We want a folding camera quadcopter for our online shop, for people buying their first drone. It goes out by courier and lives in a bag, so folded it has to fit 155 x 100 x 65 mm, and it should survive a 1 m drop in its box. Too many cheap drones come back with a loose arm or a broken propeller. The arms must stay put both open and folded, and a customer should be able to change a propeller at home with one small tool. We'll also sell clip-on propeller guards, so leave somewhere for one to hook on at each rotor.

It flies indoors and in the garden in dry, calm weather. Over the spinning propellers I want no more than 350 mm in width or length. The ratings we plan to print are 151 g ready to fly and 15 minutes on a charge, from a 3.7 V supply at 19 W average. It films in 1080p, and the pilot must be able to aim the camera in flight from straight down to at least 10 degrees above level. It should sense obstacles ahead and to both sides, have headlights, and show front from back in the dark. The battery comes out by hand, can't go in backwards and charges from a micro-USB lead. Our 2.4 GHz handset is already fixed.

Plan for 100,000 a year. The maker is a plastics moulder that also assembles small electronics. Their tool room can do straight side pins but nothing that moves at an angle inside a part, and the final assembly line doesn't solder.

---

**1. What the ratings ask of each rotor**

At 151 g, each of four rotors lifts 38 g (0.37 N) in hover. I want nearly twice that for control, so I aim at 70 g each. At the 171 g that I estimate, each lifts 43 g, and 70 g is only 1.6 times that, short of my aim (see 5). The other cases are a 10 N knock on a motor or foot, and the courier's drop with everything folded.

**2. Large, slow rotors**

- The swept diameter is 123 mm. Ideal hover power is about 1.3 W a rotor (0.37 N x 3.6 m/s of induced flow), or 5.3 W of the 19 W. The rest covers blade and motor losses and feeds the electronics.
- Rotors of half the diameter would fold more easily, but they double the ideal power. At the same efficiency the motors would draw twice as much, and the flight would be little more than half as long.
- The rotor axes stand 178 mm apart in front, 183 mm behind and 140 mm lengthwise. Front and rear discs clear each other by 17 mm, and the whole covers about 307 x 264 mm.

**3. Arms that fold past each other**

- Each arm reaches 89 mm from its hinge to its tip. Two arms at one height would need 178 mm of flank, and the hinges are only 66.5 mm apart lengthwise.
- So the front arms pivot high (33.2 mm) and fold back, while the rear arms pivot low (9 mm) and fold forward beneath them. The rear blade screws then end 1.4 mm below the level of the front arms' undersides.
- A rigid propeller, even turned along the body, would make the folded length about 209 mm. Each rotor therefore has two blades on their own pivots, which lie back along the arm.

**4. Hinges that stay put**

- A moulded eye turns on a 4.2 mm post. A 1.7 x 12 screw closes the joint and a spring washer takes up end play.
- Full thrust bends the post with 0.69 N x 76 mm = 52 N mm, about 8 MPa on its hollow section.
- Thrust acts along the fold axis, so it can't fold the arm. The motor's reaction can, with 7.5 N mm at peak. A bent leaf of 0.25 mm stainless 301 drops into a notch at each end of travel and should hold about 70 N mm, to be measured.
- An open rear arm stops on a radial face. A 10 N knock at the motor gives 10 x 76 / 8 = 95 N there, on about 7.4 mm²: 13 MPa.
- The front stops, and that knock upward or on a foot, are still to be worked out. Upward it gives 760 N mm, over 100 MPa if the post took it alone, against about 40 for ABS. Unless the shells around the eye carry most of it, the post must be thicker.
- The arms are PC-ABS, with a 12.4 x 11.5 mm beam, 1.1 mm walls and a ribbed root. A screwed cover closes the lead channel; the front covers carry the legs.

**5. Motors and blades**

- The motor is a bought 1503 outrunner of 3,600 rpm/V. That is 2.65 mN m/A, so 3 A gives 8 mN m before losses, against the 7.5 that I estimate at 70 g. That is a thin margin, so the 70 g must be measured. My aim at 171 g would be 79 g and about 8.5 mN m, which this motor can't give: it needs a stronger one, or the aircraft must get lighter.
- The blades are PA6, in two hands. Each turns on an M1.6 shoulder screw with a 1.5 mm hexagon socket, so a customer changes one blade with one key.
- The shoulder leaves 0.15 mm of end play so that the blade can swing out, but only 0.04 mm at the worst of the tolerances (0.05 and 0.06). Nylon swells by about 0.03 mm there in ordinary room air and by more when damp, so damp blades must be tried; if they bind, the tolerances must be closer.

**6. A camera that carries its own servo**

- A servo in a cheek beside the camera won't fit: it is 13.6 mm long along its shaft and the cheek is 9.3 mm deep. It goes inside the camera housing and turns the camera against a fixed left trunnion.
- An 8 g camera with its weight 10 mm off the axis needs 0.8 mN m. The servo is rated at 8.
- Travel is 90° down to 15° up. In mid-swing the housing still clears the ground by about 2.5 mm.
- The right trunnion is hollow and passes the leads of camera and servo.

**7. A pack that goes in one way**

- The cell is 25 x 50 x 13.5 mm, 1,750 mAh and 15 C: 26 A available against a 13 A peak. It has 1.8 mm above it to swell. A 10 mm cell of 1,300 mAh would fall short of 15 minutes, so the pack hangs lower, 4.2 mm above the ground and level with its latch tabs.
- The charger, protection and micro-USB socket are in the pack, so a spare charges away from the aircraft. A thermistor on the cell stops charging at 45 °C.
- A rib on one side refuses a reversed pack. Two latches hold it with about 1.0 mm of engagement. Bending one clear takes about 5 to 6 N and puts some 20 to 24 MPa in its 1.2 mm arm.

**8. Making 100,000 a year**

- **Shells, cowl, cheeks, covers, camera housing, button, battery case and lid:** injection moulded ABS, mostly 1.0 to 1.2 mm thick. Window edges and seams where mould halves shut on each other lean 3°. The upper shell needs only three straight side pins, for sensors and tail lamp.
- **Arms:** injection moulded PC-ABS, with a left and a right tool for each pair.
- **Trunnions:** injection moulded acetal, to run in ABS without grease.
- **Headlight lenses:** injection moulded PC, gated on a rib clear of the seat.
- **Blades:** injection moulded PA6, 400,000 of each hand.
- **Detent leaves:** 400,000, stamped from hard strip in a progressive die.
- **Blade screws:** 800,000, cold headed with rolled threads, then hardened.
- **Boards:** FR4, assembled and soldered before the final line.
- **Bought:** motors, servo, camera, video module with downward camera, three infrared sensors, lamps, cell, switch, connectors, spring washers and standard screws.

**9. Leads without soldering on the line**

Every lead that the final line connects arrives with its plug on. The cell's tabs and the thermistor are soldered when the pack is made, and the aerial when the main board is. A motor's plug drops through a slot in its seat, and its wires are laid into the eye through a slit. Each kind of lead has its own connector series or pole count, so it fits no other kind's socket. Sensors and lamp in the upper shell have service loops.

**10. Assembly and service**

1. Screw motors and covers to the arms.
2. Build the camera, press on trunnions and cheeks, and screw it to the nose cowl.
3. Fit green lamp and video module in the lower shell, then washers, arms and detent leaves.
4. Slide the nose on, fix it with two screws and plug in the camera.
5. Screw down the main board and connect the leads.
6. Plug in the upper shell, lower it and screw it from below.
7. Fit the blades, fold and unfold each arm, then push the battery home.

To fold, the rear arms go first. In service the main board must come out before the camera can be unplugged, because the video module lies beneath it.

**11. Check against the brief**

| Target | Verdict |
|---|---|
| Folded 155 x 100 x 65 mm | Met: about 140 x 90 x 56, with the camera at its worst angle and the blades laid back |
| Open, 350 mm at most | Met: 307 x 264 |
| 151 g | Missed: I estimate 171 g, 9 g of it for the larger cell that 15 minutes need; to be weighed. Losing 20 g would thin walls that must survive the drop, so may the box state the weighed figure? |
| 19 W average at 3.7 V | Missed by estimate, to be measured: if 151 g takes 19 W, 171 g takes 19 x (171 / 151)^1.5 = 22.9 W. Unless the 20 g come off, the printed figure must rise: would you agree to that? |
| 15 minutes | To be tested: landing with 10% left, 6.48 Wh x 0.9 / 22.9 W gives 15.3 min at 171 g. A 1,300 mAh cell would give 13.7 even at 19 W. The margin is thin: above 23.3 W the time falls short, and the cell must grow further |
| Camera aim | Met: 90° down, 15° up |
| 1080p | Met by the bought module; there is no stabilisation, so the picture rolls with the aircraft |
| Obstacles, headlights, front from back | Met: three sensors, two headlights, a red lamp on the tail and a green one under the chin |
| Battery by hand, one way, micro-USB | Met |
| Propeller change with one tool | Met: 1.5 mm hexagon key |
| Guard hook | Met: a catch on each arm's tip |
| Arms stay put | To be tested |
| 1 m drop in the box | To be tested |
| 2.4 GHz handset | Receiver fitted; pairing and range to be tested |
| Indoors and garden, dry and calm | To be tested, with thrust of only 1.6 times hover |
| Side pins only, no soldering on the final line | Met |

Two more weak spots:

- A stopped front blade tilts on its screw and droops 0.08 / 3.85 x 56 = 1.2 mm at the tip. As the bore wears this can grow until the end play stops it, at worst at 0.26 / 4.84 x 56 = 3.0 mm, about all the room I estimate over the headlight pod. The first mouldings must be checked for touching, also with bores opened to that limit; if they touch, the pod must be lower.
- The emergency stop acts through firmware. Only pulling the battery truly cuts the power. That puts a hand among turning blades, so the main board has a hardware watchdog. The flight controller and each motor's own controller must keep resetting a timer of their own; when one hangs, a latch switches off all four motor drivers until the aircraft is switched off and on again. Before release it has to be tested with each of these five halted in turn, and for false trips, which would drop the aircraft.

design.py (build123d, millimetres) builds the pieces and their assembly, and ends with product, the parts list, where each made piece names the folder of its shop programs. Its other words: bodies: what moves as one, the first standing still; joins: how the copies of a body hold; joints: a tree, each at 0 in the pose drawn; after: joints that move first; holds_by: the pair that keeps a setting, or hand, or load; lifted: off the floor for this move; stops: copies that meet at the end of a range; followers: pushed along until they touch; cables: drawn only; order: each copy with the way it comes from, and how far; show: about six seconds of the product at work; comes_out: pulls right out; limbs: a latch, tab or flap that bends as part of its piece; yearly: how many are made in a year; spec: the ratings, loads, sizes and flows of such a product; drives: what moves each axis; tools: tool points with their payload; balances: it walks, flies, swims or balances; tolerances: datums, sizes and fits that matter, by piece. Part 1 of 3:

FILE: design.py
"""Folding camera quadcopter, about 171 g against a rating of 151 g. Nose toward -y, its left side toward +x, origin on the floor between the rotors."""
import math
from functools import cache
from itertools import permutations

from build123d import *


WALL, RIB, DRAFT, SEAM = 1.2, 1.1, 1.0, 0.05
SHUT_OFF = 3.0  # the lean of window edges and seams along which the halves of a mould shut on each other
CORNER_R, ROOT_R = 0.5, 0.3  # inside radii between walls, and at the roots of ribs
GATE_ROOM = (4.4, 0.6)  # width and depth of the groove in the battery bay that clears the gates of case and lid
PILOT, CLEAR, HEAD_ROOM, BOSS = 1.35, 1.9, 3.7, 3.8  # for thread-forming screws of 1.7

# Fuselage
NOSE, BROW, CHIN_WALL, TAIL = -77.4, -68.0, -45.0, 52.6
COWL_END = -54.8
BELLY, CHIN, TRAY = 8.5, 5.6, 34.4
SPLIT_FRONT, SPLIT_MID, SPLIT_REAR = 37.0, 26.4, 18.2
SPLIT_LINE = [(-90, SPLIT_FRONT + (COWL_END + 90) * math.tan(math.radians(SHUT_OFF))), (COWL_END, SPLIT_FRONT), (-12.4, SPLIT_FRONT), (-11.2, SPLIT_MID), (2.5, SPLIT_MID), (10, SPLIT_REAR), (70, SPLIT_REAR)]
COWL_LINE = [(-45, -64.2), (-24.5, -64.2), (-13, -59.2), (13, -59.2), (24.5, -64.2), (45, -64.2)]
COWL_DATUM = 50.0  # the height at which that line holds
POD_X, POD_Z, POD_BORE = 21.4, 43.8, 14.2
# y, half width, top of the flank, ridge (outer x, z), ridge (inner x, z), middle (x, z), fullness of the shoulder, roundness of the pod's inner side
HULL = [
    (-77.4, 29.8, 44.1, 21.7, 51.9, 21.1, 51.9, 13.0, 44.6, 0.55, 1.0),
    (-72.0, 30.3, 44.1, 21.6, 52.6, 20.3, 52.6, 11.9, 45.8, 0.55, 0.9),
    (-68.0, 30.6, 44.1, 21.4, 53.1, 19.2, 53.1, 9.0, 48.0, 0.55, 0.3),
    (-64.0, 30.8, 44.1, 21.0, 53.5, 18.4, 53.5, 8.6, 49.4, 0.55, 0.0),
    (-59.0, 30.9, 44.0, 19.4, 53.8, 17.2, 53.8, 9.2, 50.1, 0.52, 0.0),
    (-52.0, 30.9, 43.8, 17.6, 53.9, 16.2, 53.9, 9.9, 50.3, 0.46, 0.0),
    (-38.0, 30.9, 43.8, 16.4, 53.9, 14.0, 53.9, 8.6, 50.6, 0.36, 0.0),
    (-31.0, 30.7, 43.8, 15.8, 53.7, 12.7, 53.8, 7.9, 50.8, 0.34, 0.0),
    (-23.0, 26.1, 43.8, 15.1, 53.2, 11.2, 53.4, 7.0, 51.0, 0.34, 0.0),
    (-17.0, 21.8, 44.0, 14.6, 52.6, 9.8, 52.9, 6.4, 52.9, 0.34, 0.0),
    (-11.0, 19.0, 44.0, 14.2, 51.7, 9.6, 52.0, 6.0, 52.1, 0.34, 0.0),
    (4.0, 18.8, 41.6, 14.0, 49.3, 9.6, 49.6, 6.0, 49.7, 0.34, 0.0),
    (22.0, 18.6, 37.8, 13.7, 45.7, 9.6, 46.0, 6.0, 46.1, 0.34, 0.0),
    (37.0, 17.6, 34.4, 13.1, 42.6, 9.6, 42.9, 6.0, 43.0, 0.34, 0.0),
    (46.0, 15.2, 33.4, 12.2, 40.6, 9.0, 40.9, 6.0, 41.0, 0.34, 0.0),
    (56.0, 12.6, 31.4, 10.0, 38.2, 8.0, 38.4, 6.0, 38.5, 0.34, 0.0),
]
HULL_DATUM = 30.0  # the height at which the half width holds
DECK_BLEND = 0.2  # the share of the bevel round the sunken deck that each of its edges rounds off
BROW_BEVEL = 47.4
# Underside of the nose: y, foot of the flank, keel of the pod (outer x, inner x, z), middle (x, z)
JAW = [(-77.4, 43.5, 21.7, 21.1, 35.7, 13.0, 43.0), (-72.0, 42.2, 22.8, 20.6, 35.3, 12.3, 42.3), (-68.0, 40.8, 24.2, 19.6, 35.0, 10.0, 40.4),
       (-64.0, 39.2, 26.0, 18.6, 34.8, 9.0, 39.2), (-59.0, 38.0, 27.4, 17.6, 34.6, 8.6, 36.8), (-52.0, 37.6, 28.0, 17.0, 34.3, 8.4, 34.2)]
TAIL_EDGE, TAIL_KNEE = (45.8, 41.0), 32.0
BAND, BAND_TOP = (19.7, 15.8), 38.0  # face and front of the raised band ahead of each wedge
WEDGE = [(18.9, 20.6, 0), (31.2, 28.2, 4), (31.2, 37.8, 5), (15.6, TAIL, 1)]
CHIN_PLAN = [(15.5, CHIN_WALL, 3), (15.5, -35.8, CORNER_R), (18.2, -35.2, 1.8), (18.2, -26.8, 1.8), (15.5, -26.2, CORNER_R), (15.5, -18.4, 0)]
WAIST_PLAN = [(13.0, -23.4, 0), (18.4, -20.4, 2), (18.9, BAND[1] - 0.6, 0), (*BAND, 0), (BAND[0], 21.1, 0), *WEDGE[1:]]
BELLY_BEVEL = 1.1
WEDGE_TOP, WEDGE_FALL = (18.5, 20.3, 34.3), (0.6, 0.13)  # a point of the sloping top; its fall along x and y
WEDGE_RECESS = [(19.6, 25.5, 0.4), (25.2, 29.4, 0.6), (23.8, 41.5, 0.6), (20.4, 45.2, 0.6), (18.4, 41, 0.4)]
PANEL_LINES = [(9.6, -50.2, 6.9, -25.2, 2.0), (7.6, -48.0, 5.1, -27.4, 1.0)]  # half width and y in front, the same behind, corner radius
PANEL_GROOVE = (0.4, 0.25)
LEDGE = [(10, 4, 1.5), (19, -6, 0), (19, 50, 0), (10, 50, 0)]
LEDGE_DEPTH = 1.0
DIMPLE = (24.4, -52.0)
BUTTON_Y, BUTTON_D, BUTTON_NECK, BUTTON_END, BUTTON_SLOT = -9.5, 8.4, 3.4, -2.9, 0.5
BUTTON_ROOT, BUTTON_PEG, BUTTON_PAD, BUTTON_LEAF = 2.0, 4.2, 47.9, 1.1
FLANK_EYE, NOSE_EYE_Z, EYE_D = (1.0, 35.9), 44.1, 4.8
FOOT = (16.9, 31.6)
FLANK_LINE = (18.3, 1.5, 15.5)  # floor, place and top of the short groove in each lower flank

# Arms. Their own frame: origin on the fold axis at the underside, x along the beam
FRONT_PIVOT, REAR_PIVOT = (23.0, -31.5, 33.2), (24.5, 35.0, 9.0)
FRONT_LENGTH, REAR_LENGTH, CRANK = 76.0, 76.0, 4.0
FRONT_SWEEP, REAR_SWEEP = 27.0, 25.0
FRONT_STEP, REAR_STEP, RAMP = 26.0, 33.0, (21.0, 31.0)  # where the underside steps down; foot and crest of the ramp on top
FRONT_FOLD, REAR_FOLD, FOLD_RELIEF = 117.4, 116.5, 2.0
WINDOW_END = (17.2, -13.2)  # where the flank behind a front arm is cut off square
ARM_W, ARM_H, ARM_WALL, COVER, ARM_PARTING = 12.4, 11.5, 1.1, 1.0, 1.4
EYE_R, EYE_LOW, EYE_HIGH, ROOT_LOW = 6.5, 2.7, 9.0, 3.7
MOTOR_POD_R, MOTOR_POD_H, SEAT_Z = 10.3, 10.2, 7.1
TOE_R, TOE_OUT, TOE_H = 9.2, 3.7, 7.6
LEG_AT, LEG_TOP, LEG_TIP, LEG_SOLE = (5.4, -1.2), (6.8, 11.6), (3.8, 7.0), 2.0

# Rotors
BELL_D, MOTOR_H, BLADE_PITCH_R = 18.5, 10.3, 5.6
BLADE_EYE_D, BLADE_EYE_H, BLADE_NECK_Z = 5.8, 5.3, 3.7
# Station from the pivot; trailing edge (y, z); leading edge (y, z); thickness; camber
BLADE = [(0.0, -1.9, 3.7, 1.9, 3.7, 1.7, 0.0), (3.0, -2.5, 3.6, 2.3, 3.8, 1.7, 0.0), (7.0, -4.9, 2.4, 4.7, 4.4, 1.4, 0.2), (12.0, -6.5, 1.4, 6.7, 5.1, 1.2, 0.5),
         (22.0, -7.7, 1.3, 7.3, 5.0, 1.1, 0.7), (35.0, -7.0, 2.2, 7.0, 4.8, 1.0, 0.7), (47.0, -4.6, 3.0, 5.9, 4.6, 0.9, 0.5), (56.0, -1.9, 3.6, 3.3, 4.3, 0.8, 0.2)]
BLADE_EDGE = 0.6
ROTOR_ANGLES = (63, 121, 123, 59)  # front left, front right, rear left, rear right
BLADE_SWINGS = (-6, -4, 1, -3, -6, 4, 2, -3)

# Hinges
POST_D, POST_TOP, PEDESTAL, SILL, LINTEL = 4.2, EYE_HIGH, 2.4, 2.5, 9.2
LINTEL_RIB = (28.4, 31.0, -48.0, -39.0)
POST_END = 8.0  # above it a spigot of the upper shell enters the hub
STOP_ANGLE, STOP_REACH = 282.0, (6.85, 9.1)  # the radial face on which an open rear arm stops
LEAD_SLIT, LEAD_SLIT_ANGLE = 1.0, 58.0
HUB_D, HUB_BORE, HUB_LOW, RACE_R, LEAD_R = 6.5, 4.45, 2.9, 5.15, 4.2
WASHER, WASHER_H = (4.3, 8.0, 0.15), 0.7  # bore, outside, strip; drawn 0.2 into the hub that it lifts against the upper shell
ROOT_RIBS, HUB_SPOKES = (-2.3, -4.4, -6.5), (170, 245, 320)
NOTCH_R, NOTCH_DEPTH = 1.6, 0.4
LEAF_T, LEAF_W, LEAF_L, LEAF_LOW, LEAF_SEAT = 0.25, 5.0, 17.5, 3.8, 0.9
LEAF_BEND, LEAF_R, LEAF_RAMP, LEAF_FACE = 35.0, 1.2, 0.6, 6.7  # the leaf's face stands LEAF_FACE inboard of the fold axis
LEAF_FREE = 2.0
MOTOR_SCREW_R, MOTOR_SPIGOT, SEAT_T, BELL_ROOM = 5.2, 6.0, 1.2, 18.4
SEAT_SLOT = (8.8, 4.2)  # with the pilot hole it passes the motor's plug
HINGE_SCREW_Z = TRAY - FRONT_PIVOT[2]  # where a hinge screw's head bears
COVER_SEAT, COVER_CUP, COVER_RECESS = 1.5, 2.5, 3.5
LEG_SCREW, LEG_RIBS, LEG_RIB_TOP = (0.7, 6.15), (3.4, -1.9), 4.3  # from the motor's axis

# Inside the fuselage
COWL_SCREW, TAB_TOP = (25.0, -50.8), 36.9
NOSE_SCREW, NOSE_BOSS_END = (15.0, COWL_SCREW[1]), 30.2
HANGER_BOSS, TONGUE_PEG, TONGUE_PEG_D, TONGUE_LOW = 4.4, (0, -56.2), 2.4, 47.55
BAY_Y, BAY_PLAY, BAY_ROOF, BAY_WALL, BAY_MOUTH = 15.5, 0.15, 25.45, 1.1, 0.5
PACK_HALF, PACK_FLOOR, PACK_RIM, PACK_WALL, PACK_LID, PACK_LAP = (13.75, 28.8), 4.2, 24.3, 1.0, 1.1, 2.0
PACK_KEY = (-9.5, 1.8, 1.2)  # a rib on the right side only: its place along the pack, width, height
CATCH_Z, CATCH_ROOM = 10.2, 0.3  # top of the bay's catches, and the room over it for a barb, whose tip dips while its latch is bent
LATCH_W, LATCH_T, LATCH_FACE, LATCH_BARB, LATCH_ROOT, LATCH_Z, LATCH_TIP = 20.0, 1.2, 31.9, 1.2, 23.5, CATCH_Z + CATCH_ROOM, 4.2
TAB_W, TAB_STEPS = 13.0, [(1.2, 5.2), (0.7, 6.6), (0.35, 8.0)]  # the lip and ribs of a latch's finger tab: how far each stands out, and its top
SCOOP_W, SCOOP_TOP, SCOOP_FRONT, SCOOP_R, TAB_GUARD = 14.0, 12.8, -29.5, 6.5, (11.9, 48.0)
CELL, CELL_SHIFT, CELL_TABS = (25.0, 50.0, 13.5), -2.25, 8.0  # pouch cell
CELL_PAD, THERMISTOR, THERMISTOR_AT = (21.0, 21.0, 1.0), (3.6, 8.0, 0.5), (2.4, 6.0)
PACK_BOARD, PACK_BOARD_AT, PACK_EAR, PACK_RIBS = (24.6, 25.8, 0.8), (0, 30.2, 20.5), (1.3, 3.5), (-4.9, 0, 4.9)
USB_Y, CHARGER, CHARGE_LAMP, THERMISTOR_PADS = 2.6, (7.4, -7.5), (4.6, 6.4), (THERMISTOR_AT[0], -11.4)  # on the pack's board
POWER_Y, POWER_BODY, POWER_PITCH = 40.5, (9.0, 5.0), 5.0
BOARD_HALF, BOARD_FRONT, BOARD_BACK, BOARD_Z, BOARD_T = 13.6, -37.0, 43.3, 30.0, 0.8
BOARD_SCREWS = [(side * x, y) for x, y in ((10.4, -13.5), (7.4, POWER_Y)) for side in (1, -1)]  # the rear pair flanks the battery's plug
MOTOR_SOCKETS = [(10.2, -21.5), (-10.2, -21.5), (10.2, 12.0), (-10.2, 12.0)]
# Each kind of lead has a series and pole count of its own, and like sockets have one pin-out
SIGNAL_SOCKETS = [(0, -33.4), (3.6, 1.0), (-3.6, 1.0)]  # obstacle sensors: nose, left, right
LAMP_SOCKETS = [(0, -21.0), (0, 32.5)]  # green, red
SERVO_SOCKET, HEADLIGHT_SOCKET = (-8.6, -33.4), (8.6, -33.4)
VIDEO_SOCKET, BAROMETER, AERIAL = (0, -27.2), (-9.6, -5.5), (-6.0, 32.2)
MOTOR_SHROUD, LAMP_SHROUD, SIGNAL_SHROUD, VIDEO_SHROUD = (10.0, 3.8), (4.0, 2.9), (5.0, 2.9), (6.0, 2.9)  # JST EH 3-pole; SH 2-, 3- and 4-pole
SERVO_SHROUD, HEADLIGHT_SHROUD, CAMERA_SHROUD = (4.6, 2.2), (5.4, 2.2), (6.2, 2.2)  # JST SUR 3-, 4- and 5-pole
MOTOR_SOCKET_H, MOTOR_PLUG_H, SIGNAL_SOCKET_H, SIGNAL_PLUG_H, SUR_SOCKET_H, SUR_PLUG_H = 6.0, 8.1, 4.3, 6.3, 2.5, 3.9
SWITCH_H, SWITCH_TRAVEL, SWITCH_GAP = 9.5, 0.25, 0.4
VIDEO_AT, VIDEO_SIZE, VIDEO_SCREW, VIDEO_PORT = (0, -31.5, 14.6), (25.0, 16.0, 0.8), (10.0, -35.0), (4.5, -37.0)
FLOW_LENS, FLOW_LENS_D = (0, -35.0), 6.0
GREEN_LAMP, TAIL_LAMP_Z, LAMP_HOLE, LAMP_SINK, LAMP_TAIL = (6.5, -41.3), 28.8, 3.2, 2.2, 4.0
LENS_RIM, LENS_LENGTH, LENS_GATE = 2.2, 10.6, 3.2
SERVO_X, SERVO_HALF, SERVO_Z = (-4.6, 9.0), 3.1, (-3.2, 10.3)
SPLINE_D, SPLINE_ROOT, SPLINE_TEETH, SPLINE_END = 3.9, 3.4, 15, 15.7
TRUNNION_D, HOLLOW_D, HOLLOW_BORE, TRUNNION_END = 6.4, 8.6, 6.4, 13.2
DISC_KEY, KEY_R, KEY_END, PRESS = 8.6, 2.0, 21.2, 0.08  # PRESS: by so much key and spline are larger than their holes
CAMERA_WALL, CAMERA_SCREW, LENS_FLOOR = 1.1, (6.2, -6.05), -12.1
BLADE_SHOULDER, BLADE_HEAD, BLADE_THREAD = (2.5, 4.0), (4.0, 1.4), (1.6, 2.0)  # diameter and length
BLADE_PLAY, BLADE_END_PLAY = 0.08, 0.15  # of the eye, round the screw's shoulder and between bell and head
BLADE_FOOT = BLADE_PLAY / 2
BLADE_FLOOR = BLADE_FOOT + BLADE_SHOULDER[1] - BLADE_END_PLAY  # the head's seat in the eye
BLADE_FLOOR_BAND, BLADE_SHOULDER_BAND = 0.05, 0.06  # plus or minus, on that seat's height and on the shoulder's length
BLADE_THREAD_PITCH, BLADE_KEY, BLADE_KEY_DEPTH = 0.35, 1.5, 1.0
UNDER_BLADE_HEAD = (BLADE_SHOULDER[0] + BLADE_HEAD[0]) / 4  # mean radius on which the head bears

# Camera. Its own frame: origin on the tilt axis
TILT_AXIS = (0, -64.5, 20.5)
TILT_DOWN, TILT_UP = 90, 15
CAMERA_FACE, BEZEL_BACK, CAMERA_HALF = -14.7, -12.0, 11.4
DRUM_D, DRUM_END, DISC_IN = 16.6, 15.3, 15.6
CHEEK_IN, CHEEK_OUT, CHEEK_R, CHEEK_BACK, CHEEK_TOP, CHEEK_BEVEL = 18.3, 27.6, 10.2, 8.4, 13.6, 2.0
CHEEK_SCREW = (24.6, 3.4)
LENS_AT, LENS_HOOD, HOOD_STEPS, FACE_PLATE = (2.9, 4.2), (-4.2, 8.0, -1.4, 8.4), 3, 0.2


def slope(angle):
    return math.tan(math.radians(angle))


def row_at(rows, at):
    """The row at a station, on curves that pass through the given rows and never overshoot them."""
    k = max([0] + [i for i in range(len(rows) - 1) if rows[i][0] <= at])
    step = lambda i: rows[i + 1][0] - rows[i][0]
    rate = lambda i, c: (rows[i + 1][c] - rows[i][c]) / step(i)

    def tangent(i, c):
        if i in (0, len(rows) - 1):
            return rate(min(i, len(rows) - 2), c)
        p, q, u, v = rate(i - 1, c), rate(i, c), 2 * step(i) + step(i - 1), step(i) + 2 * step(i - 1)
        return (u + v) / (u / p + v / q) if p * q > 0 else 0

    h, t = step(k), (at - rows[k][0]) / step(k)
    return [(1 + 2 * t) * (1 - t) ** 2 * rows[k][c] + t * (1 - t) ** 2 * h * tangent(k, c) + t * t * (3 - 2 * t) * rows[k + 1][c]
            + t * t * (t - 1) * h * tangent(k + 1, c) for c in range(len(rows[0]))]


def stations(first, last, count):
    return [first + (last - first) * i / (count - 1) for i in range(count)]


def curves(points, degrees):
    """A closed outline of lines (degree 1) and Bezier curves along a control polygon."""
    edges, i, ring = [], 0, [*points, points[0]]
    for n in degrees:
        edges.append(Edge.make_line(ring[i], ring[i + 1]) if n == 1 else Edge.make_bezier(*ring[i:i + n + 1]))
        i += n
    return Wire(edges)


def rounded(corners, inset=0.0, height=0.0):
    """A closed outline through corners (x, y) or (x, y, radius), moved inward by inset."""
    points = [Vector(c[0], c[1], height) for c in corners]
    hand = math.copysign(1, sum(a.cross(b).Z for a, b in zip(points, points[1:] + points[:1])))
    arcs = []
    for i, (p, corner) in enumerate(zip(points, corners)):
        u, v = (p - points[i - 1]).normalized(), (points[(i + 1) % len(points)] - p).normalized()
        p += Vector(-u.Y - v.Y, u.X + v.X) * (hand * inset / (1 + u.dot(v)))
        if len(corner) < 3 or not corner[2]:
            arcs.append([p])
            continue
        radius, half = max(corner[2] - inset * math.copysign(1, hand * u.cross(v).Z), 0.2), math.acos(u.dot(v)) / 2
        arcs.append([p - u * (radius * math.tan(half)), p + (v - u).normalized() * (radius / math.cos(half) - radius), p + v * (radius * math.tan(half))])
    edges = []
    for arc, following in zip(arcs, arcs[1:] + arcs[:1]):
        if len(arc) > 1:
            edges.append(Edge.make_three_point_arc(*arc))
        edges.append(Edge.make_line(arc[-1], following[0]))
    return Wire(edges)


def prism(corners, start, end, draft=0.0, inset=0.0, plane=Plane.XY):
    """An outline on a plane, extruded from start to end along its normal; it narrows toward the end by the draft."""
    base = plane * rounded(corners, inset, start)
    if not draft:
        return Solid.extrude(Face(base), plane.z_dir * (end - start))
    return Solid.make_loft([base, plane * rounded(corners, inset + abs(end - start) * slope(draft), end)], ruled=True)


def rect(x0, x1, y0, y1, radius=0.0):
    return [(x0, y0, radius), (x1, y0, radius), (x1, y1, radius), (x0, y1, radius)]


def peg(at, diameter, start, end, draft=DRAFT, plane=Plane.XY):
    """A round boss or hole on a plane, from start to end along its normal; it narrows toward the end by the draft."""
    base = Plane(plane.from_local_coords((*at[:2], start)), x_dir=plane.x_dir, z_dir=plane.z_dir * math.copysign(1, end - start))
    height = abs(end - start)
    return Solid.make_cone(diameter / 2, diameter / 2 - height * slope(draft), height, base) if draft else Solid.make_cylinder(diameter / 2, height, base)


def turned(profile, at=(0, 0), plane=Plane.XY):
    """A profile of (radius, height) revolved about a plane's normal."""
    return plane * (Pos(*at[:2]) * Solid.revolve(Face(Plane.XZ * rounded(profile)), 360, Axis.Z))


def inside_corners(part, *features, turn=50):
    """The edges along which two faces meet in an inside corner that turns by more than `turn` degrees; with features, only those that lie on or in them."""
    seen, corners = {}, ShapeList()
    for face in part.faces():
        for edge in face.edges():
            normal = face.normal_at(edge @ 0.5)
            if edge in seen and normal.cross(seen[edge]).dot(edge % 0.5) < 0 and normal.get_angle(seen[edge]) > turn:
                corners.append(edge)
            seen[edge] = normal
    return corners.filter_by(lambda edge: not features or any(solid.is_inside(edge @ 0.5, 1e-3) for feature in features for solid in feature.solids()))


def round_end(solid, axis, end, radius=CORNER_R):
    """A solid with the rim of its first (0) or last (-1) face along an axis rounded."""
    return solid.fillet(radius, solid.faces().sort_by(axis)[end].edges())


def both(*shapes):
    """The shapes and their mirror images on the other side."""
    return [*shapes, *(shape.mirror(Plane.YZ) for shape in shapes)]


def symmetric(half):
    """A whole outline from its +x half."""
    return [*half, *((-c[0], *c[1:]) for c in reversed(half))]


SIDE = Plane.YZ  # (y, z) outlines, extruded along x
FRONT = Plane(origin=(0, 0, 0), x_dir=(1, 0, 0), z_dir=(0, -1, 0))  # (x, z) outlines; along its normal is -y


def along_y(corners, start, end, draft=0.0, inset=0.0):
    return prism(corners, -start, -end, draft, inset, FRONT)


def peg_y(at, diameter, start, end, draft=DRAFT):
    return peg(at, diameter, -start, -end, draft, FRONT)


# ---------------------------------------------------------------- outer shapes

def quarter(flank, ridge, inner, middle, full, pod):
    """Control points from the flank over the shoulder and ridge to the middle, all (x, z)."""
    rise, run, fall = ridge[1] - flank[1], flank[0] - ridge[0], (inner[1] - ridge[1]) / (ridge[0] - inner[0])
    across, down = inner[0] - middle[0], inner[1] - middle[1]
    return [flank, (flank[0] - abs(rise) * full * slope(DRAFT), flank[1] + rise * full), (ridge[0] + run * full, ridge[1] - run * full * fall), ridge,
            inner, (inner[0] - across * (DECK_BLEND + (0.55 - DECK_BLEND) * pod), inner[1]), (middle[0] + across * DECK_BLEND * (1 - pod), middle[1] + down * 0.55 * pod), middle]


def hull_half(y, nose=False):
    _, half, flank, x3, z3, x4, z4, x5, z5, full, pod = row_at(HULL, y)
    width = lambda z: half - (z - HULL_DATUM) * slope(DRAFT)
    top = quarter((width(flank), flank), (x3, z3), (x4, z4), (x5, z5), full, pod)
    if not nose:
        return [(width(BELLY), BELLY), *top]
    _, foot, x3, x4, z3, x5, z5 = row_at(JAW, y)
    return quarter((width(foot), foot), (x3, z3), (x4, z3), (x5, z5), 0.55, pod)[::-1] + top


def hull_section(y, inset, nose):
    """The section at y, moved inward by a wall that allows for the hull's taper."""
    here, behind, ahead = ([Vector(x, 0, z) for x, z in symmetric(hull_half(y + d, nose))] for d in (0, 0.5, -0.5))
    points = []
    for i, p in enumerate(here):
        u, v = (p - here[i - 1]).normalized(), (here[(i + 1) % len(here)] - p).normalized()
        inward = Vector(-u.Z - v.Z, 0, u.X + v.X) / (1 + u.dot(v))
        points.append(p + Vector(0, y, 0) + inward * (inset * math.hypot(1, (behind[i] - ahead[i]).dot(inward.normalized()))))
    return curves(points, [3, 1, 3, 1] * 4 if nose else [1, 3, 1, 3, 1, 3, 1, 3, 1, 1])


@cache
def hull(inset=0.0):
    return Solid.make_loft([hull_section(y, inset, False) for y in stations(-66 - inset, 55, 46)])


@cache
def snout(inset=0.0):
    """The nose with both pods. Its room starts behind the brow and runs out at the back."""
    first, last = (BROW + inset, COWL_END + 1) if inset else (NOSE, COWL_END - SEAM)
    return Solid.make_loft([hull_section(y, inset, True) for y in stations(first, last, 6 if inset else 9)])


def hull_point(y, t):
    """A point on the shoulder; t runs from 0 at the flank to 1 at the ridge."""
    weights = [(1 - t) ** 3, 3 * t * (1 - t) ** 2, 3 * t * t * (1 - t), t ** 3]
    return sum((Vector(x, y, z) * w for (x, z), w in zip(hull_half(y)[1:5], weights)), Vector())


def deck(y):
    return row_at(HULL, y)[8]


def wedge_plane(below=0.0):
    return Plane(WEDGE_TOP, x_dir=(1, 0, -WEDGE_FALL[0]), z_dir=(*WEDGE_FALL, 1)).offset(-below)


def wedge(inset=0.0):
    """The brace over a rear hinge."""
    plan = [(9, 14.3), *WEDGE[1:3], (9, TAIL + WEDGE[3][0] - 9)]
    return prism(plan, SPLIT_REAR - 3, 44, DRAFT, inset - 3 * slope(DRAFT)).split(wedge_plane(inset), Keep.BOTTOM)


def behind_tail(inset=0.0):
    knee = TAIL - (TAIL_KNEE - SPLIT_REAR) * slope(DRAFT)
    edge_y, edge_z = TAIL_EDGE
    outline = [(TAIL + SPLIT_REAR * slope(DRAFT), 0), (80, 0), (80, 60), (edge_y - 6, 60), (edge_y - 6, edge_z + 7), (edge_y, edge_z + 0.2, 0), (knee, TAIL_KNEE, 3)]
    return prism(outline, -40, 40, inset=-inset, plane=SIDE)


def below_split(lift=0.0):
    return prism([*SPLIT_LINE, (70, -20), (-90, -20)], -60, 60, inset=-lift, plane=SIDE)


def ahead_of_seam(more=0.0):
    return prism([*COWL_LINE, (45, -100), (-45, -100)], 55, 30, -SHUT_OFF, (55 - COWL_DATUM) * slope(SHUT_OFF) - more)


def upper_body(inset=0.0):
    """Hull and wedges, before they are cut to the seams."""
    return hull(inset).fuse(*both(wedge(inset))).cut(behind_tail(inset))


def basin(plan, bottom, inset):
    """Drafted walls with a bevelled foot; the plan holds at the height of the rear seam."""
    ring = lambda z, more=0.0: rounded(symmetric(plan), inset + more + (SPLIT_REAR - z) * slope(DRAFT), z)
    bevel = BELLY_BEVEL - 0.6 * inset
    return Solid.make_loft([ring(bottom + inset, bevel), ring(bottom + inset + bevel), ring(SPLIT_FRONT + 2 + inset)], ruled=True)


def tub(inset=0.0):
    """The lower body: the chin, and the waist with its hinge lugs."""
    return basin(CHIN_PLAN, CHIN, inset).fuse(basin(WAIST_PLAN, BELLY, inset))


def tray_section(y, inset):
    half = lambda y: row_at(HULL, y)[1] - (SPLIT_FRONT - HULL_DATUM) * slope(DRAFT)
    x, z = half(y) - inset * math.hypot(1, half(y + 0.5) - half(y - 0.5)), TRAY + inset
    r, top = 2.2 - inset, SPLIT_FRONT + 1 + inset
    side = [(x - r, z), (x - 0.05, z), (x - 0.04, z + r), (x + 0.04, top)]
    return curves([Vector(u, y, v) for u, v in symmetric(side)], [2, 1, 1, 1, 2, 1])


@cache
def tray(inset=0.0):
    """The shallow floor under both shoulders."""
    return Solid.make_loft([tray_section(y, inset) for y in stations(COWL_END + SEAM - inset, -12 - inset, 14)])


def beam_rows(length):
    """Station; near edge (x, y); far edge (x, y); top; radius of the top edges. The near edge is on the pivot's side."""
    near, far, root, (foot, crest) = ARM_W / 2 - CRANK, -ARM_W / 2 - CRANK, EYE_HIGH - 0.2, RAMP
    return [(0, 0.5, 5.9, -1.5, -5.4, root, 1.6), (5, 5.5, 4.4, 3.5, -7.4, root, 1.6), (12, 13, 2.7, 10, -8.9, root, 1.6), (foot, foot + 4, near, foot - 4, -9.8, root + 0.2, 1.7),
            (crest, crest + 4, near, crest - 4, far, ARM_H, 2.2), (length - 20, length - 20, near, length - 20, far, ARM_H, 2.2),
            (length - 13, length - 13, near + 0.5, length - 13, far - 0.5, ARM_H, 2.2), (length - 8, length - 8, near + 2.0, length - 8, far - 2.0, ARM_H, 2.6),
            (length - 3, length - 3, near + 3.6, length - 3, far - 3.6, ARM_H - 0.6, 3.0)]


def beam_section(rows, s, inset):
    _, x1, y1, x0, y0, top, r = row_at(rows, s)
    climb = row_at(rows, s + 0.5)[5] - row_at(rows, s - 0.5)[5]
    place = lambda y, z: Vector(x0 + (x1 - x0) * (y - y0) / (y1 - y0), y, z)
    top, r, low, lean = top - inset * math.hypot(1, 1.3 * climb), max(r - 0.6 * inset, 0.6), -1 - inset, slope(1.5)
    side = [(inset + low * lean, low), (inset + (top - r) * lean, top - r), (inset + top * lean, top), (inset + r + top * lean, top)]
    return curves([place(y1 - d, z) for d, z in side] + [place(y0 + d, z) for d, z in side[::-1]], [1, 2, 1, 2, 1, 1])


@cache
def beam(length, inset=0.0):
    """The low root, a straight ramp between two slanting creases, and the outer beam."""
    rows, (foot, crest) = beam_rows(length), RAMP
    root, ramp, outer = (Solid.make_loft([beam_section(rows, s, inset) for s in stations(*span)]) for span in ((3 * inset, foot, 8), (foot, crest, 2), (crest, length - 3 - 2 * inset, 14)))
    return root.fuse(ramp, outer)


def under_arm(step, lift=0.0):
    """What lies below the arm's underside, which steps up toward the root."""
    outline = [(-20, ROOT_LOW), (step - 5.5, ROOT_LOW, 2), (step, 0, 2), (120, 0), (120, -45), (-20, -45)]
    return along_y(outline, -30, 30, inset=-lift)


def arm_body(length):
    """Beam, motor pod and the toe that takes a guard."""
    motor, toe = (length, -CRANK), (length + TOE_OUT, -CRANK)
    pod = turned([(0, -1.5), (MOTOR_POD_R + 0.1, -1.5), (MOTOR_POD_R - 0.1, MOTOR_POD_H), (0, MOTOR_POD_H)])
    nose = turned([(0, -2), (TOE_R + 0.1, -2), (TOE_R, 4.2), (TOE_R - 0.4, 4.4), (TOE_R - 0.5, TOE_H - 0.8), (TOE_R - 3.5, TOE_H + 0.6), (0, TOE_H + 0.6)])
    return beam(length).fuse(Location(motor, 180) * pod, Location(toe, 180) * nose)


def leg(inset=0.0, end=-FRONT_PIVOT[2]):
    x, y, height = FRONT_LENGTH + LEG_AT[0], LEG_AT[1] - CRANK, FRONT_PIVOT[2]
    size = lambda z: [a + (b - a) * -z / height for a, b in zip(LEG_TOP, LEG_TIP)]
    ring = lambda z, more=0.0: rounded(rect(x - size(z)[0] / 2, x + size(z)[0] / 2, y - size(z)[1] / 2, y + size(z)[1] / 2, 0.45 * size(z)[0]), inset + more, z)
    return Solid.make_loft([ring(0.5 + 3 * inset), ring(end + 0.6), ring(end, 0.5 * (not inset))], ruled=True)


def blade_section(x):
    _, y0, z0, y1, z1, thick, camber = row_at(BLADE, x)
    edge = max(BLADE_EDGE, thick - 0.8)
    point = lambda t, lift: Vector(x, y0 + (y1 - y0) * t, z0 + (z1 - z0) * t + lift)
    bulge = (thick - edge) / 2
    top = [point(0, edge / 2), point(0.3, edge / 2 + (camber + bulge) * 1.1), point(0.8, edge / 2 + (camber + bulge) * 1.55), point(1, edge / 2)]
    low = [point(1, -edge / 2), point(0.8, -edge / 2 + (camber - bulge) * 1.55), point(0.3, -edge / 2 + (camber - bulge) * 1.1), point(0, -edge / 2)]
    return curves(top + low, [3, 1, 3, 1])


@cache
def aerofoil():
    return Solid.make_loft([blade_section(x) for x in stations(0, BLADE[-1][0], 17)])


def cheek_body(inset=0.0):
    """A round-nosed cheek with a bevelled outer edge; it widens toward the back."""
    reach, bevel = CHEEK_BACK + 3, CHEEK_BEVEL
    rise = (CHEEK_TOP - CHEEK_R) / (CHEEK_BACK + 1.3)
    side = [(reach, -CHEEK_R - reach * slope(DRAFT)), (reach, CHEEK_TOP + 3 * rise), (-CHEEK_R, CHEEK_TOP - (CHEEK_BACK + CHEEK_R) * rise, CHEEK_R - 0.4), (-CHEEK_R, -CHEEK_R + CHEEK_R * slope(DRAFT), CHEEK_R - 0.4)]
    levels = [(CHEEK_IN - 1, inset), (CHEEK_OUT - bevel - 0.45 * inset, inset), (CHEEK_OUT + 0.5 - 0.45 * inset, inset + 1.25 * bevel)]
    blank = Solid.make_loft([SIDE * rounded(side, d, x) for x, d in levels], ruled=True)
    return (blank & along_y(rect(CHEEK_IN + inset, CHEEK_OUT - inset, -20, 20), CHEEK_BACK + inset, -CHEEK_R - 1, 0.6)).solid()


# y, half width, bottom, top, corner radius
CAMERA_FRONT = [(BEZEL_BACK, 10.8, -6.2, 10.7, 3.6), (-6.0, 11.2, -7.8, 12.1, 4.0), (0.0, CAMERA_HALF, -8.6, 12.9, 4.2)]
CAMERA_BACK = [(0.0, CAMERA_HALF, -8.6, 12.9, 4.2), (4.5, 11.2, -8.2, 12.3, 4.2), (8.6, 10.4, -7.4, 8.8, 4.2)]


def camera_body(rows, inset=0.0):
    """One half of the housing; its room stops a wall short of the closed end and runs out past the seam."""
    ring = lambda y, half, low, high, r: FRONT * rounded(rect(-half, half, low, high, r), inset, -y)
    ends = [y + (inset * math.copysign(1, -y) if y else -inset * math.copysign(0.4, rows[1][0])) for y in (rows[0][0], rows[-1][0])]
    return Solid.make_loft([ring(y, *row_at(rows, max(min(y, rows[-1][0]), rows[0][0]))[1:]) for y in (ends[0], rows[1][0], ends[1])])


# ---------------------------------------------------------------- fuselage

HINGES = [(FRONT_PIVOT, -FRONT_SWEEP, 1, FRONT_FOLD), (REAR_PIVOT, REAR_SWEEP, -1, REAR_FOLD)]  # left side: pivot, heading, hand, fold


def arm_window(hinge):
    """Plan of the opening that a left arm sweeps; one end stops the open arm. Folded, the motor pod lands on the flank first."""
    pivot, heading, hand, fold = hinge
    rows = [row_at(beam_rows(FRONT_LENGTH), s) for s in (0, 3, 6, 10, 15, 21)]
    place = lambda x, y, turn: tuple(Vector(x, hand * y).rotate(Axis.Z, heading + hand * turn) + Vector(*pivot[:2]))[:2]
    folded_side = [place(r[1], r[2], fold + FOLD_RELIEF) for r in rows[::-1]]
    if hand > 0:
        folded_side[1:3] = [(folded_side[0][0], WINDOW_END[1]), WINDOW_END]
    open_side = [place(r[3], r[4], 0) for r in rows]
    if hand < 0:
        open_side[1:4] = [place(reach, 0, STOP_ANGLE) for reach in (EYE_R - 1, 2 * EYE_R)]
    return open_side + [place(32, 0, turn) for turn in (0, fold / 2, fold - 10)] + folded_side


def front_lintel():
    return prism(arm_window(HINGES[0]), SPLIT_FRONT - 2, FRONT_PIVOT[2] + LINTEL, SHUT_OFF, -0.3)


def arm_sills():
    return [prism(arm_window(h), h[0][2] + SILL, h[0][2] + POST_TOP + 1, -SHUT_OFF) for h in HINGES]


def ledge(inset=0.0):
    """The sunken strip on each side of the rear deck."""
    fall = (deck(4) - deck(37)) / 33
    return prism(LEDGE, -inset, 2.5, -35, -0.6 * inset, Plane((0, 0, deck(4) + 4 * fall - LEDGE_DEPTH), x_dir=(1, 0, 0), z_dir=(0, fall, 1)))


def dimple_plane():
    t = min((i / 50 for i in range(50)), key=lambda t: abs(hull_point(DIMPLE[1], t).X - DIMPLE[0]))
    across, along = hull_point(DIMPLE[1], t - 0.05) - hull_point(DIMPLE[1], t + 0.05), hull_point(DIMPLE[1] + 2, t) - hull_point(DIMPLE[1] - 2, t)
    return Plane(hull_point(DIMPLE[1], t), x_dir=across, z_dir=across.cross(along))


def wedge_recess(inset=0.0):
    return prism(WEDGE_RECESS, 20, 36, -DRAFT, -inset).split(wedge_plane(1.4 + inset), Keep.TOP)


@cache
def upper_room(inset):
    dish = turned([(0, -1.2 - inset), (4.2 + 0.4 * inset, -0.8 - inset), (5.4 + 1.6 * inset, 0.2), (0, 0.2)], plane=dimple_plane())
    return upper_body(inset).cut(*both(ledge(inset), dish, wedge_recess(inset).split(wedge_plane(0.2), Keep.BOTTOM)))


def shoulder_line():
    notch = [(-0.2, -0.2), (1.0, -0.1), (-0.3, 1.0)]
    return Solid.make_loft([curves([hull_point(y, 0.5) + Vector(u, 0, v) for u, v in notch], [1, 1, 1]) for y in stations(DIMPLE[1] + 4.2, 41, 30)])


def panel_line(half_front, front, half_back, back, radius):
    rise = (deck(-24) - deck(-52)) / 28
    floor = Plane((0, 0, deck(-38) + 38 * rise), x_dir=(1, 0, 0), z_dir=(0, -rise, 1))
    outline, (width, depth) = symmetric([(half_front, front, radius), (half_back, back, radius)]), PANEL_GROOVE
    return prism(outline, -depth, 1, plane=floor).cut(prism(outline, -1, 2, inset=width, plane=floor))


def flank_eye_x():
    return row_at(HULL, FLANK_EYE[0])[1] - (FLANK_EYE[1] - HULL_DATUM) * slope(DRAFT)


TAIL_INSIDE = TAIL - (TAIL_LAMP_Z - SPLIT_REAR) * slope(DRAFT) - WALL
SWITCH_TOP = BOARD_Z + BOARD_T + SWITCH_H


def flank_bore(length=4):
    return peg(FLANK_EYE, EYE_D + 0.2, flank_eye_x() - WALL - 0.3, flank_eye_x() + length, 0, SIDE)


def tail_bore(length=4):
    return peg_y((0, TAIL_LAMP_Z), LAMP_HOLE, TAIL_INSIDE - 0.3, TAIL + length, 0)


def make_upper_shell():
    stop_rib = Location(COWL_SCREW, 40) * prism(rect(1.2, 7.5, -RIB / 2, RIB / 2), SPLIT_FRONT + 0.2, 51, -0.5)  # backs the open arm's stop
    lintel_rib = prism(rect(*LINTEL_RIB), FRONT_PIVOT[2] + LINTEL + 0.1, 51, -0.5)  # spreads that load over the window's corner
    bosses = [peg(COWL_SCREW, BOSS, TAB_TOP, 50.2, -0.7).fuse(stop_rib, lintel_rib)]
    keepers = []
    for (pivot, *_), top in zip(HINGES, (49.0, 27.2)):
        webs = [prism(rect(pivot[0] - u, pivot[0] + u, pivot[1] - v, pivot[1] + v), pivot[2] + POST_TOP, top + 4, -0.5) for u, v in permutations((HUB_D / 2 - 0.1, RIB / 2))]
        r, low = POST_D / 2, pivot[2] + POST_END
        spigot = turned([(0, low), (r - 0.4, low), (r - 0.02, low + 0.4), (r + 0.12, top + 4), (0, top + 4)], pivot)
        bosses.append(spigot.fuse(*webs))  # the spigot pilots the shell in the hub, which bears on the webs
        x = pivot[0] - LEAF_FACE
        keepers.append(prism(rect(x - 1.4, x + 0.9, pivot[1] - RIB / 2, pivot[1] + RIB / 2), pivot[2] + POST_TOP, top + 12, -0.5))
    with BuildPart() as shell:
        add(upper_body())
        fillet(inside_corners(shell.part).filter_by_position(Axis.Z, TAIL_KNEE, WEDGE_TOP[2]), CORNER_R)  # where the wedges meet the flanks
        add(both(prism(rect(BAND[0] - 4, BAND[0] + 0.06, BAND[1], BAND[1] + 8), SPLIT_REAR - 1, BAND_TOP, 4)))
        add(upper_room(WALL), mode=Mode.SUBTRACT)
        add([below_split(), ahead_of_seam(SEAM), *both(front_lintel())], mode=Mode.SUBTRACT)
        fillet(inside_corners(shell.part, *both(wedge(WALL).split(wedge_plane(WALL + 0.01), Keep.TOP).cut(prism(WEDGE_RECESS, 20, 36, inset=-WALL - 0.4)))), CORNER_R)  # under the sloping tops
        fillet(inside_corners(shell.part, *both(ledge(WALL)), turn=25).sort_by(SortBy.LENGTH)[-2:], WALL)  # where the ledges meet the shoulders
        # Screw bosses, and the ribs that keep the detent leaves down
        add(both(*(feature & upper_room(WALL / 2) for feature in bosses + keepers)))
        add(both(peg(COWL_SCREW, PILOT, TAB_TOP, TAB_TOP + 7, 0.5), *(peg(p, PILOT, p[2] + POST_END, p[2] + POST_TOP + 4.8, 0.5) for p, *_ in HINGES)), mode=Mode.SUBTRACT)
        add(peg(TONGUE_PEG, TONGUE_PEG_D, deck(TONGUE_PEG[1]) - WALL / 2, TONGUE_LOW - 0.3, DRAFT))  # holds the top of the nose
        # Ledges, ringed dimples, shoulder lines and the two panel lines
        rings = [(0, -1.2), (0.9, -1.2), (1.2, -0.95), (1.9, -1.1), (2.2, -0.85), (2.9, -0.95), (3.2, -0.7), (4.0, -0.8), (5.3, 0.1), (7.5, 2), (0, 2)]
        add(both(ledge(), turned(rings, plane=dimple_plane())), mode=Mode.SUBTRACT)
        add([*both(shoulder_line()), *(panel_line(*line) for line in PANEL_LINES)], mode=Mode.SUBTRACT)
        # Louvred recess in each wedge
        slats = [prism(rect(15, 27, y - 0.7, y + 0.7), 22, 36, DRAFT).split(wedge_plane(0.4), Keep.BOTTOM) for y in (32.4, 38.6)]
        add(both(wedge_recess().split(wedge_plane(-0.5), Keep.BOTTOM).cut(*slats)), mode=Mode.SUBTRACT)
        add(both(prism(rect(20.0, 23.6, 30.0, 31.3, 0.4), 27, 36), prism(rect(19.4, 22.4, 39.8, 41.1, 0.4), 25, 36)), mode=Mode.SUBTRACT)
        # Keyhole for the power button; the pad and peg that carry its flexure
        with BuildSketch(Plane.XY.offset(deck(BUTTON_Y) - 3)):
            with Locations((0, BUTTON_Y)):
                Circle(BUTTON_D / 2 + BUTTON_SLOT)
                Rectangle(BUTTON_NECK + 2 * BUTTON_SLOT, BUTTON_END + 0.1 - BUTTON_Y, align=(Align.CENTER, Align.MIN))
        extrude(amount=5, mode=Mode.SUBTRACT)
        add([block(4.4, 4.4, BUTTON_PAD, BUTTON_PAD + 1.1, 0.5, (0, BUTTON_PEG)), turned([(0, BUTTON_PAD - 1.5), (0.5, BUTTON_PAD - 1.5), (0.72, BUTTON_PAD - 1.2), (0.72, BUTTON_PAD), (0, BUTTON_PAD)], (0, BUTTON_PEG))])
        # Two ribs that the tail lamp's flange bears on
        add(both(prism(rect(LAMP_HOLE / 2 + 0.1, LAMP_HOLE / 2 + 0.1 + RIB, TAIL_INSIDE - LAMP_SINK, TAIL_INSIDE + 0.4), TAIL_LAMP_Z - 1.8, 38, -0.5) & upper_room(WALL / 2)))
        # Obstacle windows, tail lamp
        add([*both(flank_bore()), tail_bore()], mode=Mode.SUBTRACT)
    return shell.part


def button_plane():
    fall = (deck(BUTTON_Y - 4) - deck(BUTTON_END)) / (BUTTON_END - BUTTON_Y + 4)
    return Plane((0, BUTTON_Y, deck(BUTTON_Y)), x_dir=(1, 0, 0), z_dir=(0, fall, 1))


def make_power_button():
    """A cap on a flexure, with a post down to the switch."""
    low = BUTTON_PAD - BUTTON_LEAF
    with BuildPart() as button:
        with BuildSketch(Plane.XY.offset(low)):
            with Locations((0, BUTTON_Y)):
                Circle(BUTTON_D / 2)
                Rectangle(BUTTON_NECK, BUTTON_END - BUTTON_Y, align=(Align.CENTER, Align.MIN))
        extrude(amount=8)
        split(bisect_by=button_plane(), keep=Keep.BOTTOM)
        add(prism(rect(-6, 6, BUTTON_Y - 6, BUTTON_END - WALL), low - 1, 56).split(button_plane().offset(-WALL), Keep.BOTTOM), mode=Mode.SUBTRACT)
        with BuildSketch(Plane.XY.offset(low)):
            with Locations((0, BUTTON_END - WALL)):
                Rectangle(BUTTON_NECK, BUTTON_PEG + 2 - BUTTON_END + WALL, align=(Align.CENTER, Align.MIN))
            with Locations((0, BUTTON_PEG)):
                Circle(0.82, mode=Mode.SUBTRACT)
        extrude(amount=BUTTON_LEAF)
        add(peg((0, BUTTON_Y), 1.8, SWITCH_TOP + SWITCH_GAP, deck(BUTTON_Y) - 0.7, -0.7))
    return button.part

def pack_plan(play=0.0):
    """The pack's outline about its own middle: a bridge to each latch, and the key on its right side."""
    x, y, bridge, end = PACK_HALF[0] + play, PACK_HALF[1] + play, LATCH_W / 2 + 2 * play, LATCH_FACE - 0.1 + play
    at, half, key = PACK_KEY[0], PACK_KEY[1] / 2 + 2 * play, x + PACK_KEY[2]
    outline = symmetric([(bridge, -end), (bridge, -y), (x, -y, 1.6 - 4 * play), (x, y, 1.6 - 4 * play), (bridge, y), (bridge, end)])
    return [*outline[:9], (-x, at + half), (-key, at + half), (-key, at - half), (-x, at - half), *outline[9:]]


def bay_plan():
    """The pack's outline with its play, and a groove in the left side that clears its gates."""
    plan, x, (width, depth) = pack_plan(BAY_PLAY), PACK_HALF[0] + BAY_PLAY, GATE_ROOM
    return [*plan[:3], (x, -width / 2 - 2 * depth), (x + depth, -width / 2), (x + depth, width / 2), (x, width / 2 + 2 * depth), *plan[3:]]


def bay(inset=0.0):
    """The battery's pocket in the belly, which guides the pack on all four sides; a negative inset gives its walls."""
    return Pos(0, BAY_Y) * prism(bay_plan(), BAY_ROOF - inset, BELLY + WALL / 2 if inset else BELLY - 1, -0.5, inset)


def bay_mouth():
    return Pos(0, BAY_Y) * prism(bay_plan(), BELLY + BAY_MOUTH + 0.1, BELLY - 0.2, -45, -0.05)


def latch_slots():
    """Each barb hooks over the foot of one of these."""
    foot, top = CATCH_Z, BAY_ROOF + 2

    def ring(way, z):
        inward, outward = (z - foot) * slope(SHUT_OFF), (z - foot) * slope(0.5)
        return rounded(rect(SCOOP_W / 2 - 0.1 - inward, LATCH_W / 2 + 2 + outward, BAY_Y + way * (LATCH_FACE - inward), BAY_Y + way * (LATCH_FACE + 2.4 + outward)), height=z)

    return both(*(Solid.make_loft([ring(way, foot), ring(way, top)], ruled=True) for way in (1, -1)))


def scoops(wall=0.0):
    """Room for a fingertip at each latch: through the back of the chin, and through the tail."""
    inner = LATCH_FACE - 0.6 + wall
    front = [(BAY_Y - inner, 0), (BAY_Y - inner, SCOOP_TOP), (SCOOP_FRONT, SCOOP_TOP, SCOOP_R), (SCOOP_FRONT - 0.4, 0)]
    rear = rect(BAY_Y + inner, TAIL + 3, 0, SCOOP_TOP)
    sides = prism(rect(-SCOOP_W / 2, SCOOP_W / 2, -60, 80), SCOOP_TOP + 2, -2, -0.7, -wall)
    return [(prism(outline, -SCOOP_W, SCOOP_W, inset=-wall, plane=SIDE) & sides).solid() for outline in (front, rear)]


def rear_stop():
    """A buttress that meets the rear arm's lug squarely, tied to the outer wall and, by the leaf's seat, to the bay."""
    (x, y, z), top = REAR_PIVOT, SPLIT_REAR - 0.4
    lean = (top - z - ROOT_LOW - ARM_PARTING) * slope(0.5) + 0.01
    outline = [(STOP_REACH[0], lean), (STOP_REACH[1] + 2, lean), (STOP_REACH[1] + 2, 2.0), (STOP_REACH[1] + 0.6, 2.8), (STOP_REACH[0], 1.4)]
    buttress = Location((x, y), REAR_SWEEP - STOP_ANGLE) * prism(outline, top, BELLY + WALL / 2, -0.5)
    rib = prism(rect(x - LEAF_FACE + 0.5, x - 3, y + LEAF_L / 2 + 0.25, y + LEAF_L / 2 + 1.25), top - 0.4, BELLY + WALL / 2, -0.5)
    return (buttress.fuse(rib) & tub(WALL / 3)).solid()


def leaf_seats(pivot, depth, floor):
    """Two corner posts that hold the ends of a detent leaf, and the ledges that it stands on."""
    x, z, seats = pivot[0] - LEAF_FACE - LEAF_T, pivot[2], []
    for way in (1, -1):
        at = lambda u, v: (x + u, pivot[1] + way * (LEAF_L / 2 + v))
        corner = [at(-depth, -LEAF_SEAT), at(-0.02, -LEAF_SEAT), at(-0.02, 0.2), at(1.0, 0.2), at(1.0, 1.3), at(-depth, 1.3)]
        seats += [prism(corner, z + LEAF_LOW + LEAF_W - 0.2, z + LEAF_LOW, -0.5), prism([at(-depth, -LEAF_SEAT), at(1.0, -LEAF_SEAT), at(1.0, 1.3), at(-depth, 1.3)], z + LEAF_LOW, floor, -0.5, -0.05)]
    return seats


def hinge_post(pivot, floor):
    z, r = pivot[2], POST_D / 2
    return turned([(0, floor), (WASHER[1] / 2 + 0.3, floor), (WASHER[1] / 2 + 0.2, z + PEDESTAL), (r, z + PEDESTAL, ROOT_R), (r - 0.06, z + POST_END - 0.3), (r - 0.3, z + POST_END), (0, z + POST_END)], pivot)


def lip_rib():
    """Ties the bay to the flank and stands up inside the upper shell."""
    floor, y = BELLY + WALL / 2, -3.0
    outline = [(14.6, floor), (17.2, floor), (17.9, floor + 1), (17.9, SPLIT_MID - 0.2), (17.5, SPLIT_MID - 0.2), (17.45, SPLIT_MID + 1.4), (17.0, SPLIT_MID + 2), (16.2, SPLIT_MID + 2), (16.0, BAY_ROOF + 0.6), (14.6, BAY_ROOF + 0.6)]
    return (along_y(outline, y - 1, y + 1) & prism(rect(10, 25, y - RIB / 2, y + RIB / 2), SPLIT_MID + 2.5, BELLY, -0.5)).solid()


def make_lower_shell():
    floor = BELLY + WALL
    with BuildPart() as shell:
        add(tub())
        add(tray())
        fillet(inside_corners(shell.part).filter_by_position(Axis.Y, CHIN_WALL - 1, WAIST_PLAN[0][1]).filter_by_position(Axis.Z, TRAY - 0.1, TRAY + 0.1), CORNER_R)  # round the chin
        add([tub(WALL), tray(WALL)], mode=Mode.SUBTRACT)
        add(below_split(), mode=Mode.INTERSECT)
        add(both(*arm_sills()), mode=Mode.SUBTRACT)
        # Battery bay with its chamfered mouth, finger scoops, the catches for its latches and the window that holds its plug
        add(bay(-BAY_WALL))
        fillet(inside_corners(shell.part, bay(-BAY_WALL)), CORNER_R)
        add([scoop & tub(WALL / 2) for scoop in scoops(WALL)])
        add([peg(at, BOSS + 0.2, BAY_ROOF + 0.8, BELLY + WALL / 2, -0.5) for at in BOARD_SCREWS[:2]])  # feet of the front board bosses
        add([round_end(bay(), Axis.Z, -1), bay_mouth(), *(scoop.fillet(CORNER_R, scoop.edges()) for scoop in scoops()), *latch_slots(), block(POWER_BODY[0] + 0.2, POWER_BODY[1] + 0.2, BAY_ROOF - 1, BAY_ROOF + 2, 0.3, (0, POWER_Y))], mode=Mode.SUBTRACT)
        fillet(inside_corners(shell.part).filter_by_position(Axis.Z, SCOOP_TOP + WALL - 0.1, SCOOP_TOP + WALL + 0.1).filter_by_position(Axis.X, -1, 1), CORNER_R)  # over the scoops
        # Two fins shield the rear latch's tab
        add(both(prism(rect(TAB_GUARD[0] - 0.7, TAB_GUARD[0] + 0.7, TAB_GUARD[1] - 2.6, TAB_GUARD[1] + 2.6, 0.6), BELLY + 0.5, LATCH_TIP - 0.2, DRAFT)))
        # Hinge posts on their pedestals, seats of the detent leaves, the wall behind each rear window
        add(both(hinge_post(FRONT_PIVOT, TRAY + WALL / 2), hinge_post(REAR_PIVOT, BELLY + WALL / 2), *leaf_seats(FRONT_PIVOT, 1.1, TRAY + WALL / 2), *leaf_seats(REAR_PIVOT, 3.0, BELLY + WALL / 2)))
        add(both(*(peg(p, CLEAR + 0.1, p[2] + HINGE_SCREW_Z - 0.1, p[2] + POST_TOP + 1, 0.5) for p, *_ in HINGES),
                 peg(REAR_PIVOT, HEAD_ROOM, BELLY - 1, REAR_PIVOT[2] + HINGE_SCREW_Z, 0), peg(COWL_SCREW, CLEAR, TRAY - 1, SPLIT_FRONT, 0)), mode=Mode.SUBTRACT)
        add(both(prism(rect(17.7, 18.8, 19.8, REAR_PIVOT[1] - LEAF_L / 2 - 0.6), SPLIT_REAR - 0.4, floor - 0.5, -0.5)))
        add(both(rear_stop()))
        # Bosses for the two screws that hold the nose before the upper shell goes on
        add(both(peg(NOSE_SCREW, BOSS, TRAY + WALL / 2, NOSE_BOSS_END)))
        add(both(peg(NOSE_SCREW, PILOT, TRAY + WALL + 0.1, NOSE_BOSS_END + 1, 0.5)), mode=Mode.SUBTRACT)
        # Ribs that line the upper shell up
        add(both(lip_rib()))
        fillet(inside_corners(shell.part, *both(lip_rib())).filter_by_position(Axis.X, -PACK_HALF[0] - 2, PACK_HALF[0] + 2).filter_by_position(Axis.Z, BELLY, BAY_ROOF), ROOT_R)
        # Bosses for the main board and the video module
        add([peg(at, BOSS, BOARD_Z, BAY_ROOF + 0.6, -DRAFT) for at in BOARD_SCREWS] + both(peg(VIDEO_SCREW, BOSS, VIDEO_AT[2], CHIN + 0.6, -DRAFT)))
        add([peg(at, PILOT, BOARD_Z, BAY_ROOF - 0.1, 0.5) for at in BOARD_SCREWS] + both(peg(VIDEO_SCREW, PILOT, VIDEO_AT[2], VIDEO_AT[2] - 5, 0.5)), mode=Mode.SUBTRACT)
        # Downward lens, green lamp and cooling slots in the chin
        add(peg(GREEN_LAMP, LAMP_HOLE + 2, CHIN + WALL + LAMP_SINK, CHIN + WALL / 2, -DRAFT))
        with BuildSketch(Plane.XY.offset(CHIN - 1)):
            with Locations(FLOW_LENS):
                Circle(FLOW_LENS_D / 2 + 0.2)
            with Locations(GREEN_LAMP):
                Circle(LAMP_HOLE / 2)
            with Locations((-4.5, -41)):
                with GridLocations(3, 0, 5, 1):
                    SlotOverall(3.6, 1.5, rotation=90)
        extrude(amount=5, mode=Mode.SUBTRACT)
        # A short groove in each flank; rear feet
        add(both(prism(rect(FLANK_LINE[0], FLANK_LINE[0] + 2, FLANK_LINE[1] - 0.35, FLANK_LINE[1] + 0.35), BELLY - 0.5, FLANK_LINE[2], DRAFT)), mode=Mode.SUBTRACT)
        feet = both(prism(rect(FOOT[0] - 1.4, FOOT[0] + 1.4, FOOT[1] - 2.4, FOOT[1] + 2.4, 1.3), BELLY + 0.5, 0, 3))
        add(feet)
        # Roots of feet, rear pedestals and bosses
        bosses = both(peg(REAR_PIVOT, WASHER[1] + 1, floor, floor + 0.1, 0), *(peg(at, BOSS + 1, z, z + 0.01, 0) for at, z in ((NOSE_SCREW, TRAY), (VIDEO_SCREW, CHIN + WALL), (BOARD_SCREWS[2], BAY_ROOF + BAY_WALL))))
        bosses.append(peg(GREEN_LAMP, LAMP_HOLE + 3, CHIN + WALL, CHIN + WALL + 0.01, 0))
        fillet(inside_corners(shell.part, *feet, *bosses), CORNER_R)
    return shell.part


HANGER_FACE = TILT_AXIS[1] + CHEEK_BACK
CABLE_SLOT, CABLE_SLOT_L = (19.1, 22.3), 5.3  # passes the camera's plug


def cowl_pins(top=SPLIT_FRONT + 1):
    """The holes in the cowl's floor, tabs and tongue that a side core makes."""
    return [peg(TONGUE_PEG, TONGUE_PEG_D + 0.2, TONGUE_LOW - 0.3, top + 13, 0), *both(*(peg(at, CLEAR, TRAY + 0.6, top, 0) for at in (COWL_SCREW, NOSE_SCREW))),
            prism(rect(-CABLE_SLOT[1], -CABLE_SLOT[0], HANGER_FACE - 0.1 - CABLE_SLOT_L, HANGER_FACE - 0.1, 0.3), TRAY - 0.3, top)]


def behind_cowl_seam():
    seam = prism([*COWL_LINE, (45, 0), (-45, 0)], 30, 70, -SHUT_OFF, (COWL_DATUM - 30) * slope(SHUT_OFF))
    return seam & along_y(symmetric([(25.5, 42), (26, SPLIT_FRONT), (43, SPLIT_FRONT), (43, 66)]), -66, -40, -SHUT_OFF, (COWL_END + 66) * slope(SHUT_OFF) - SEAM)
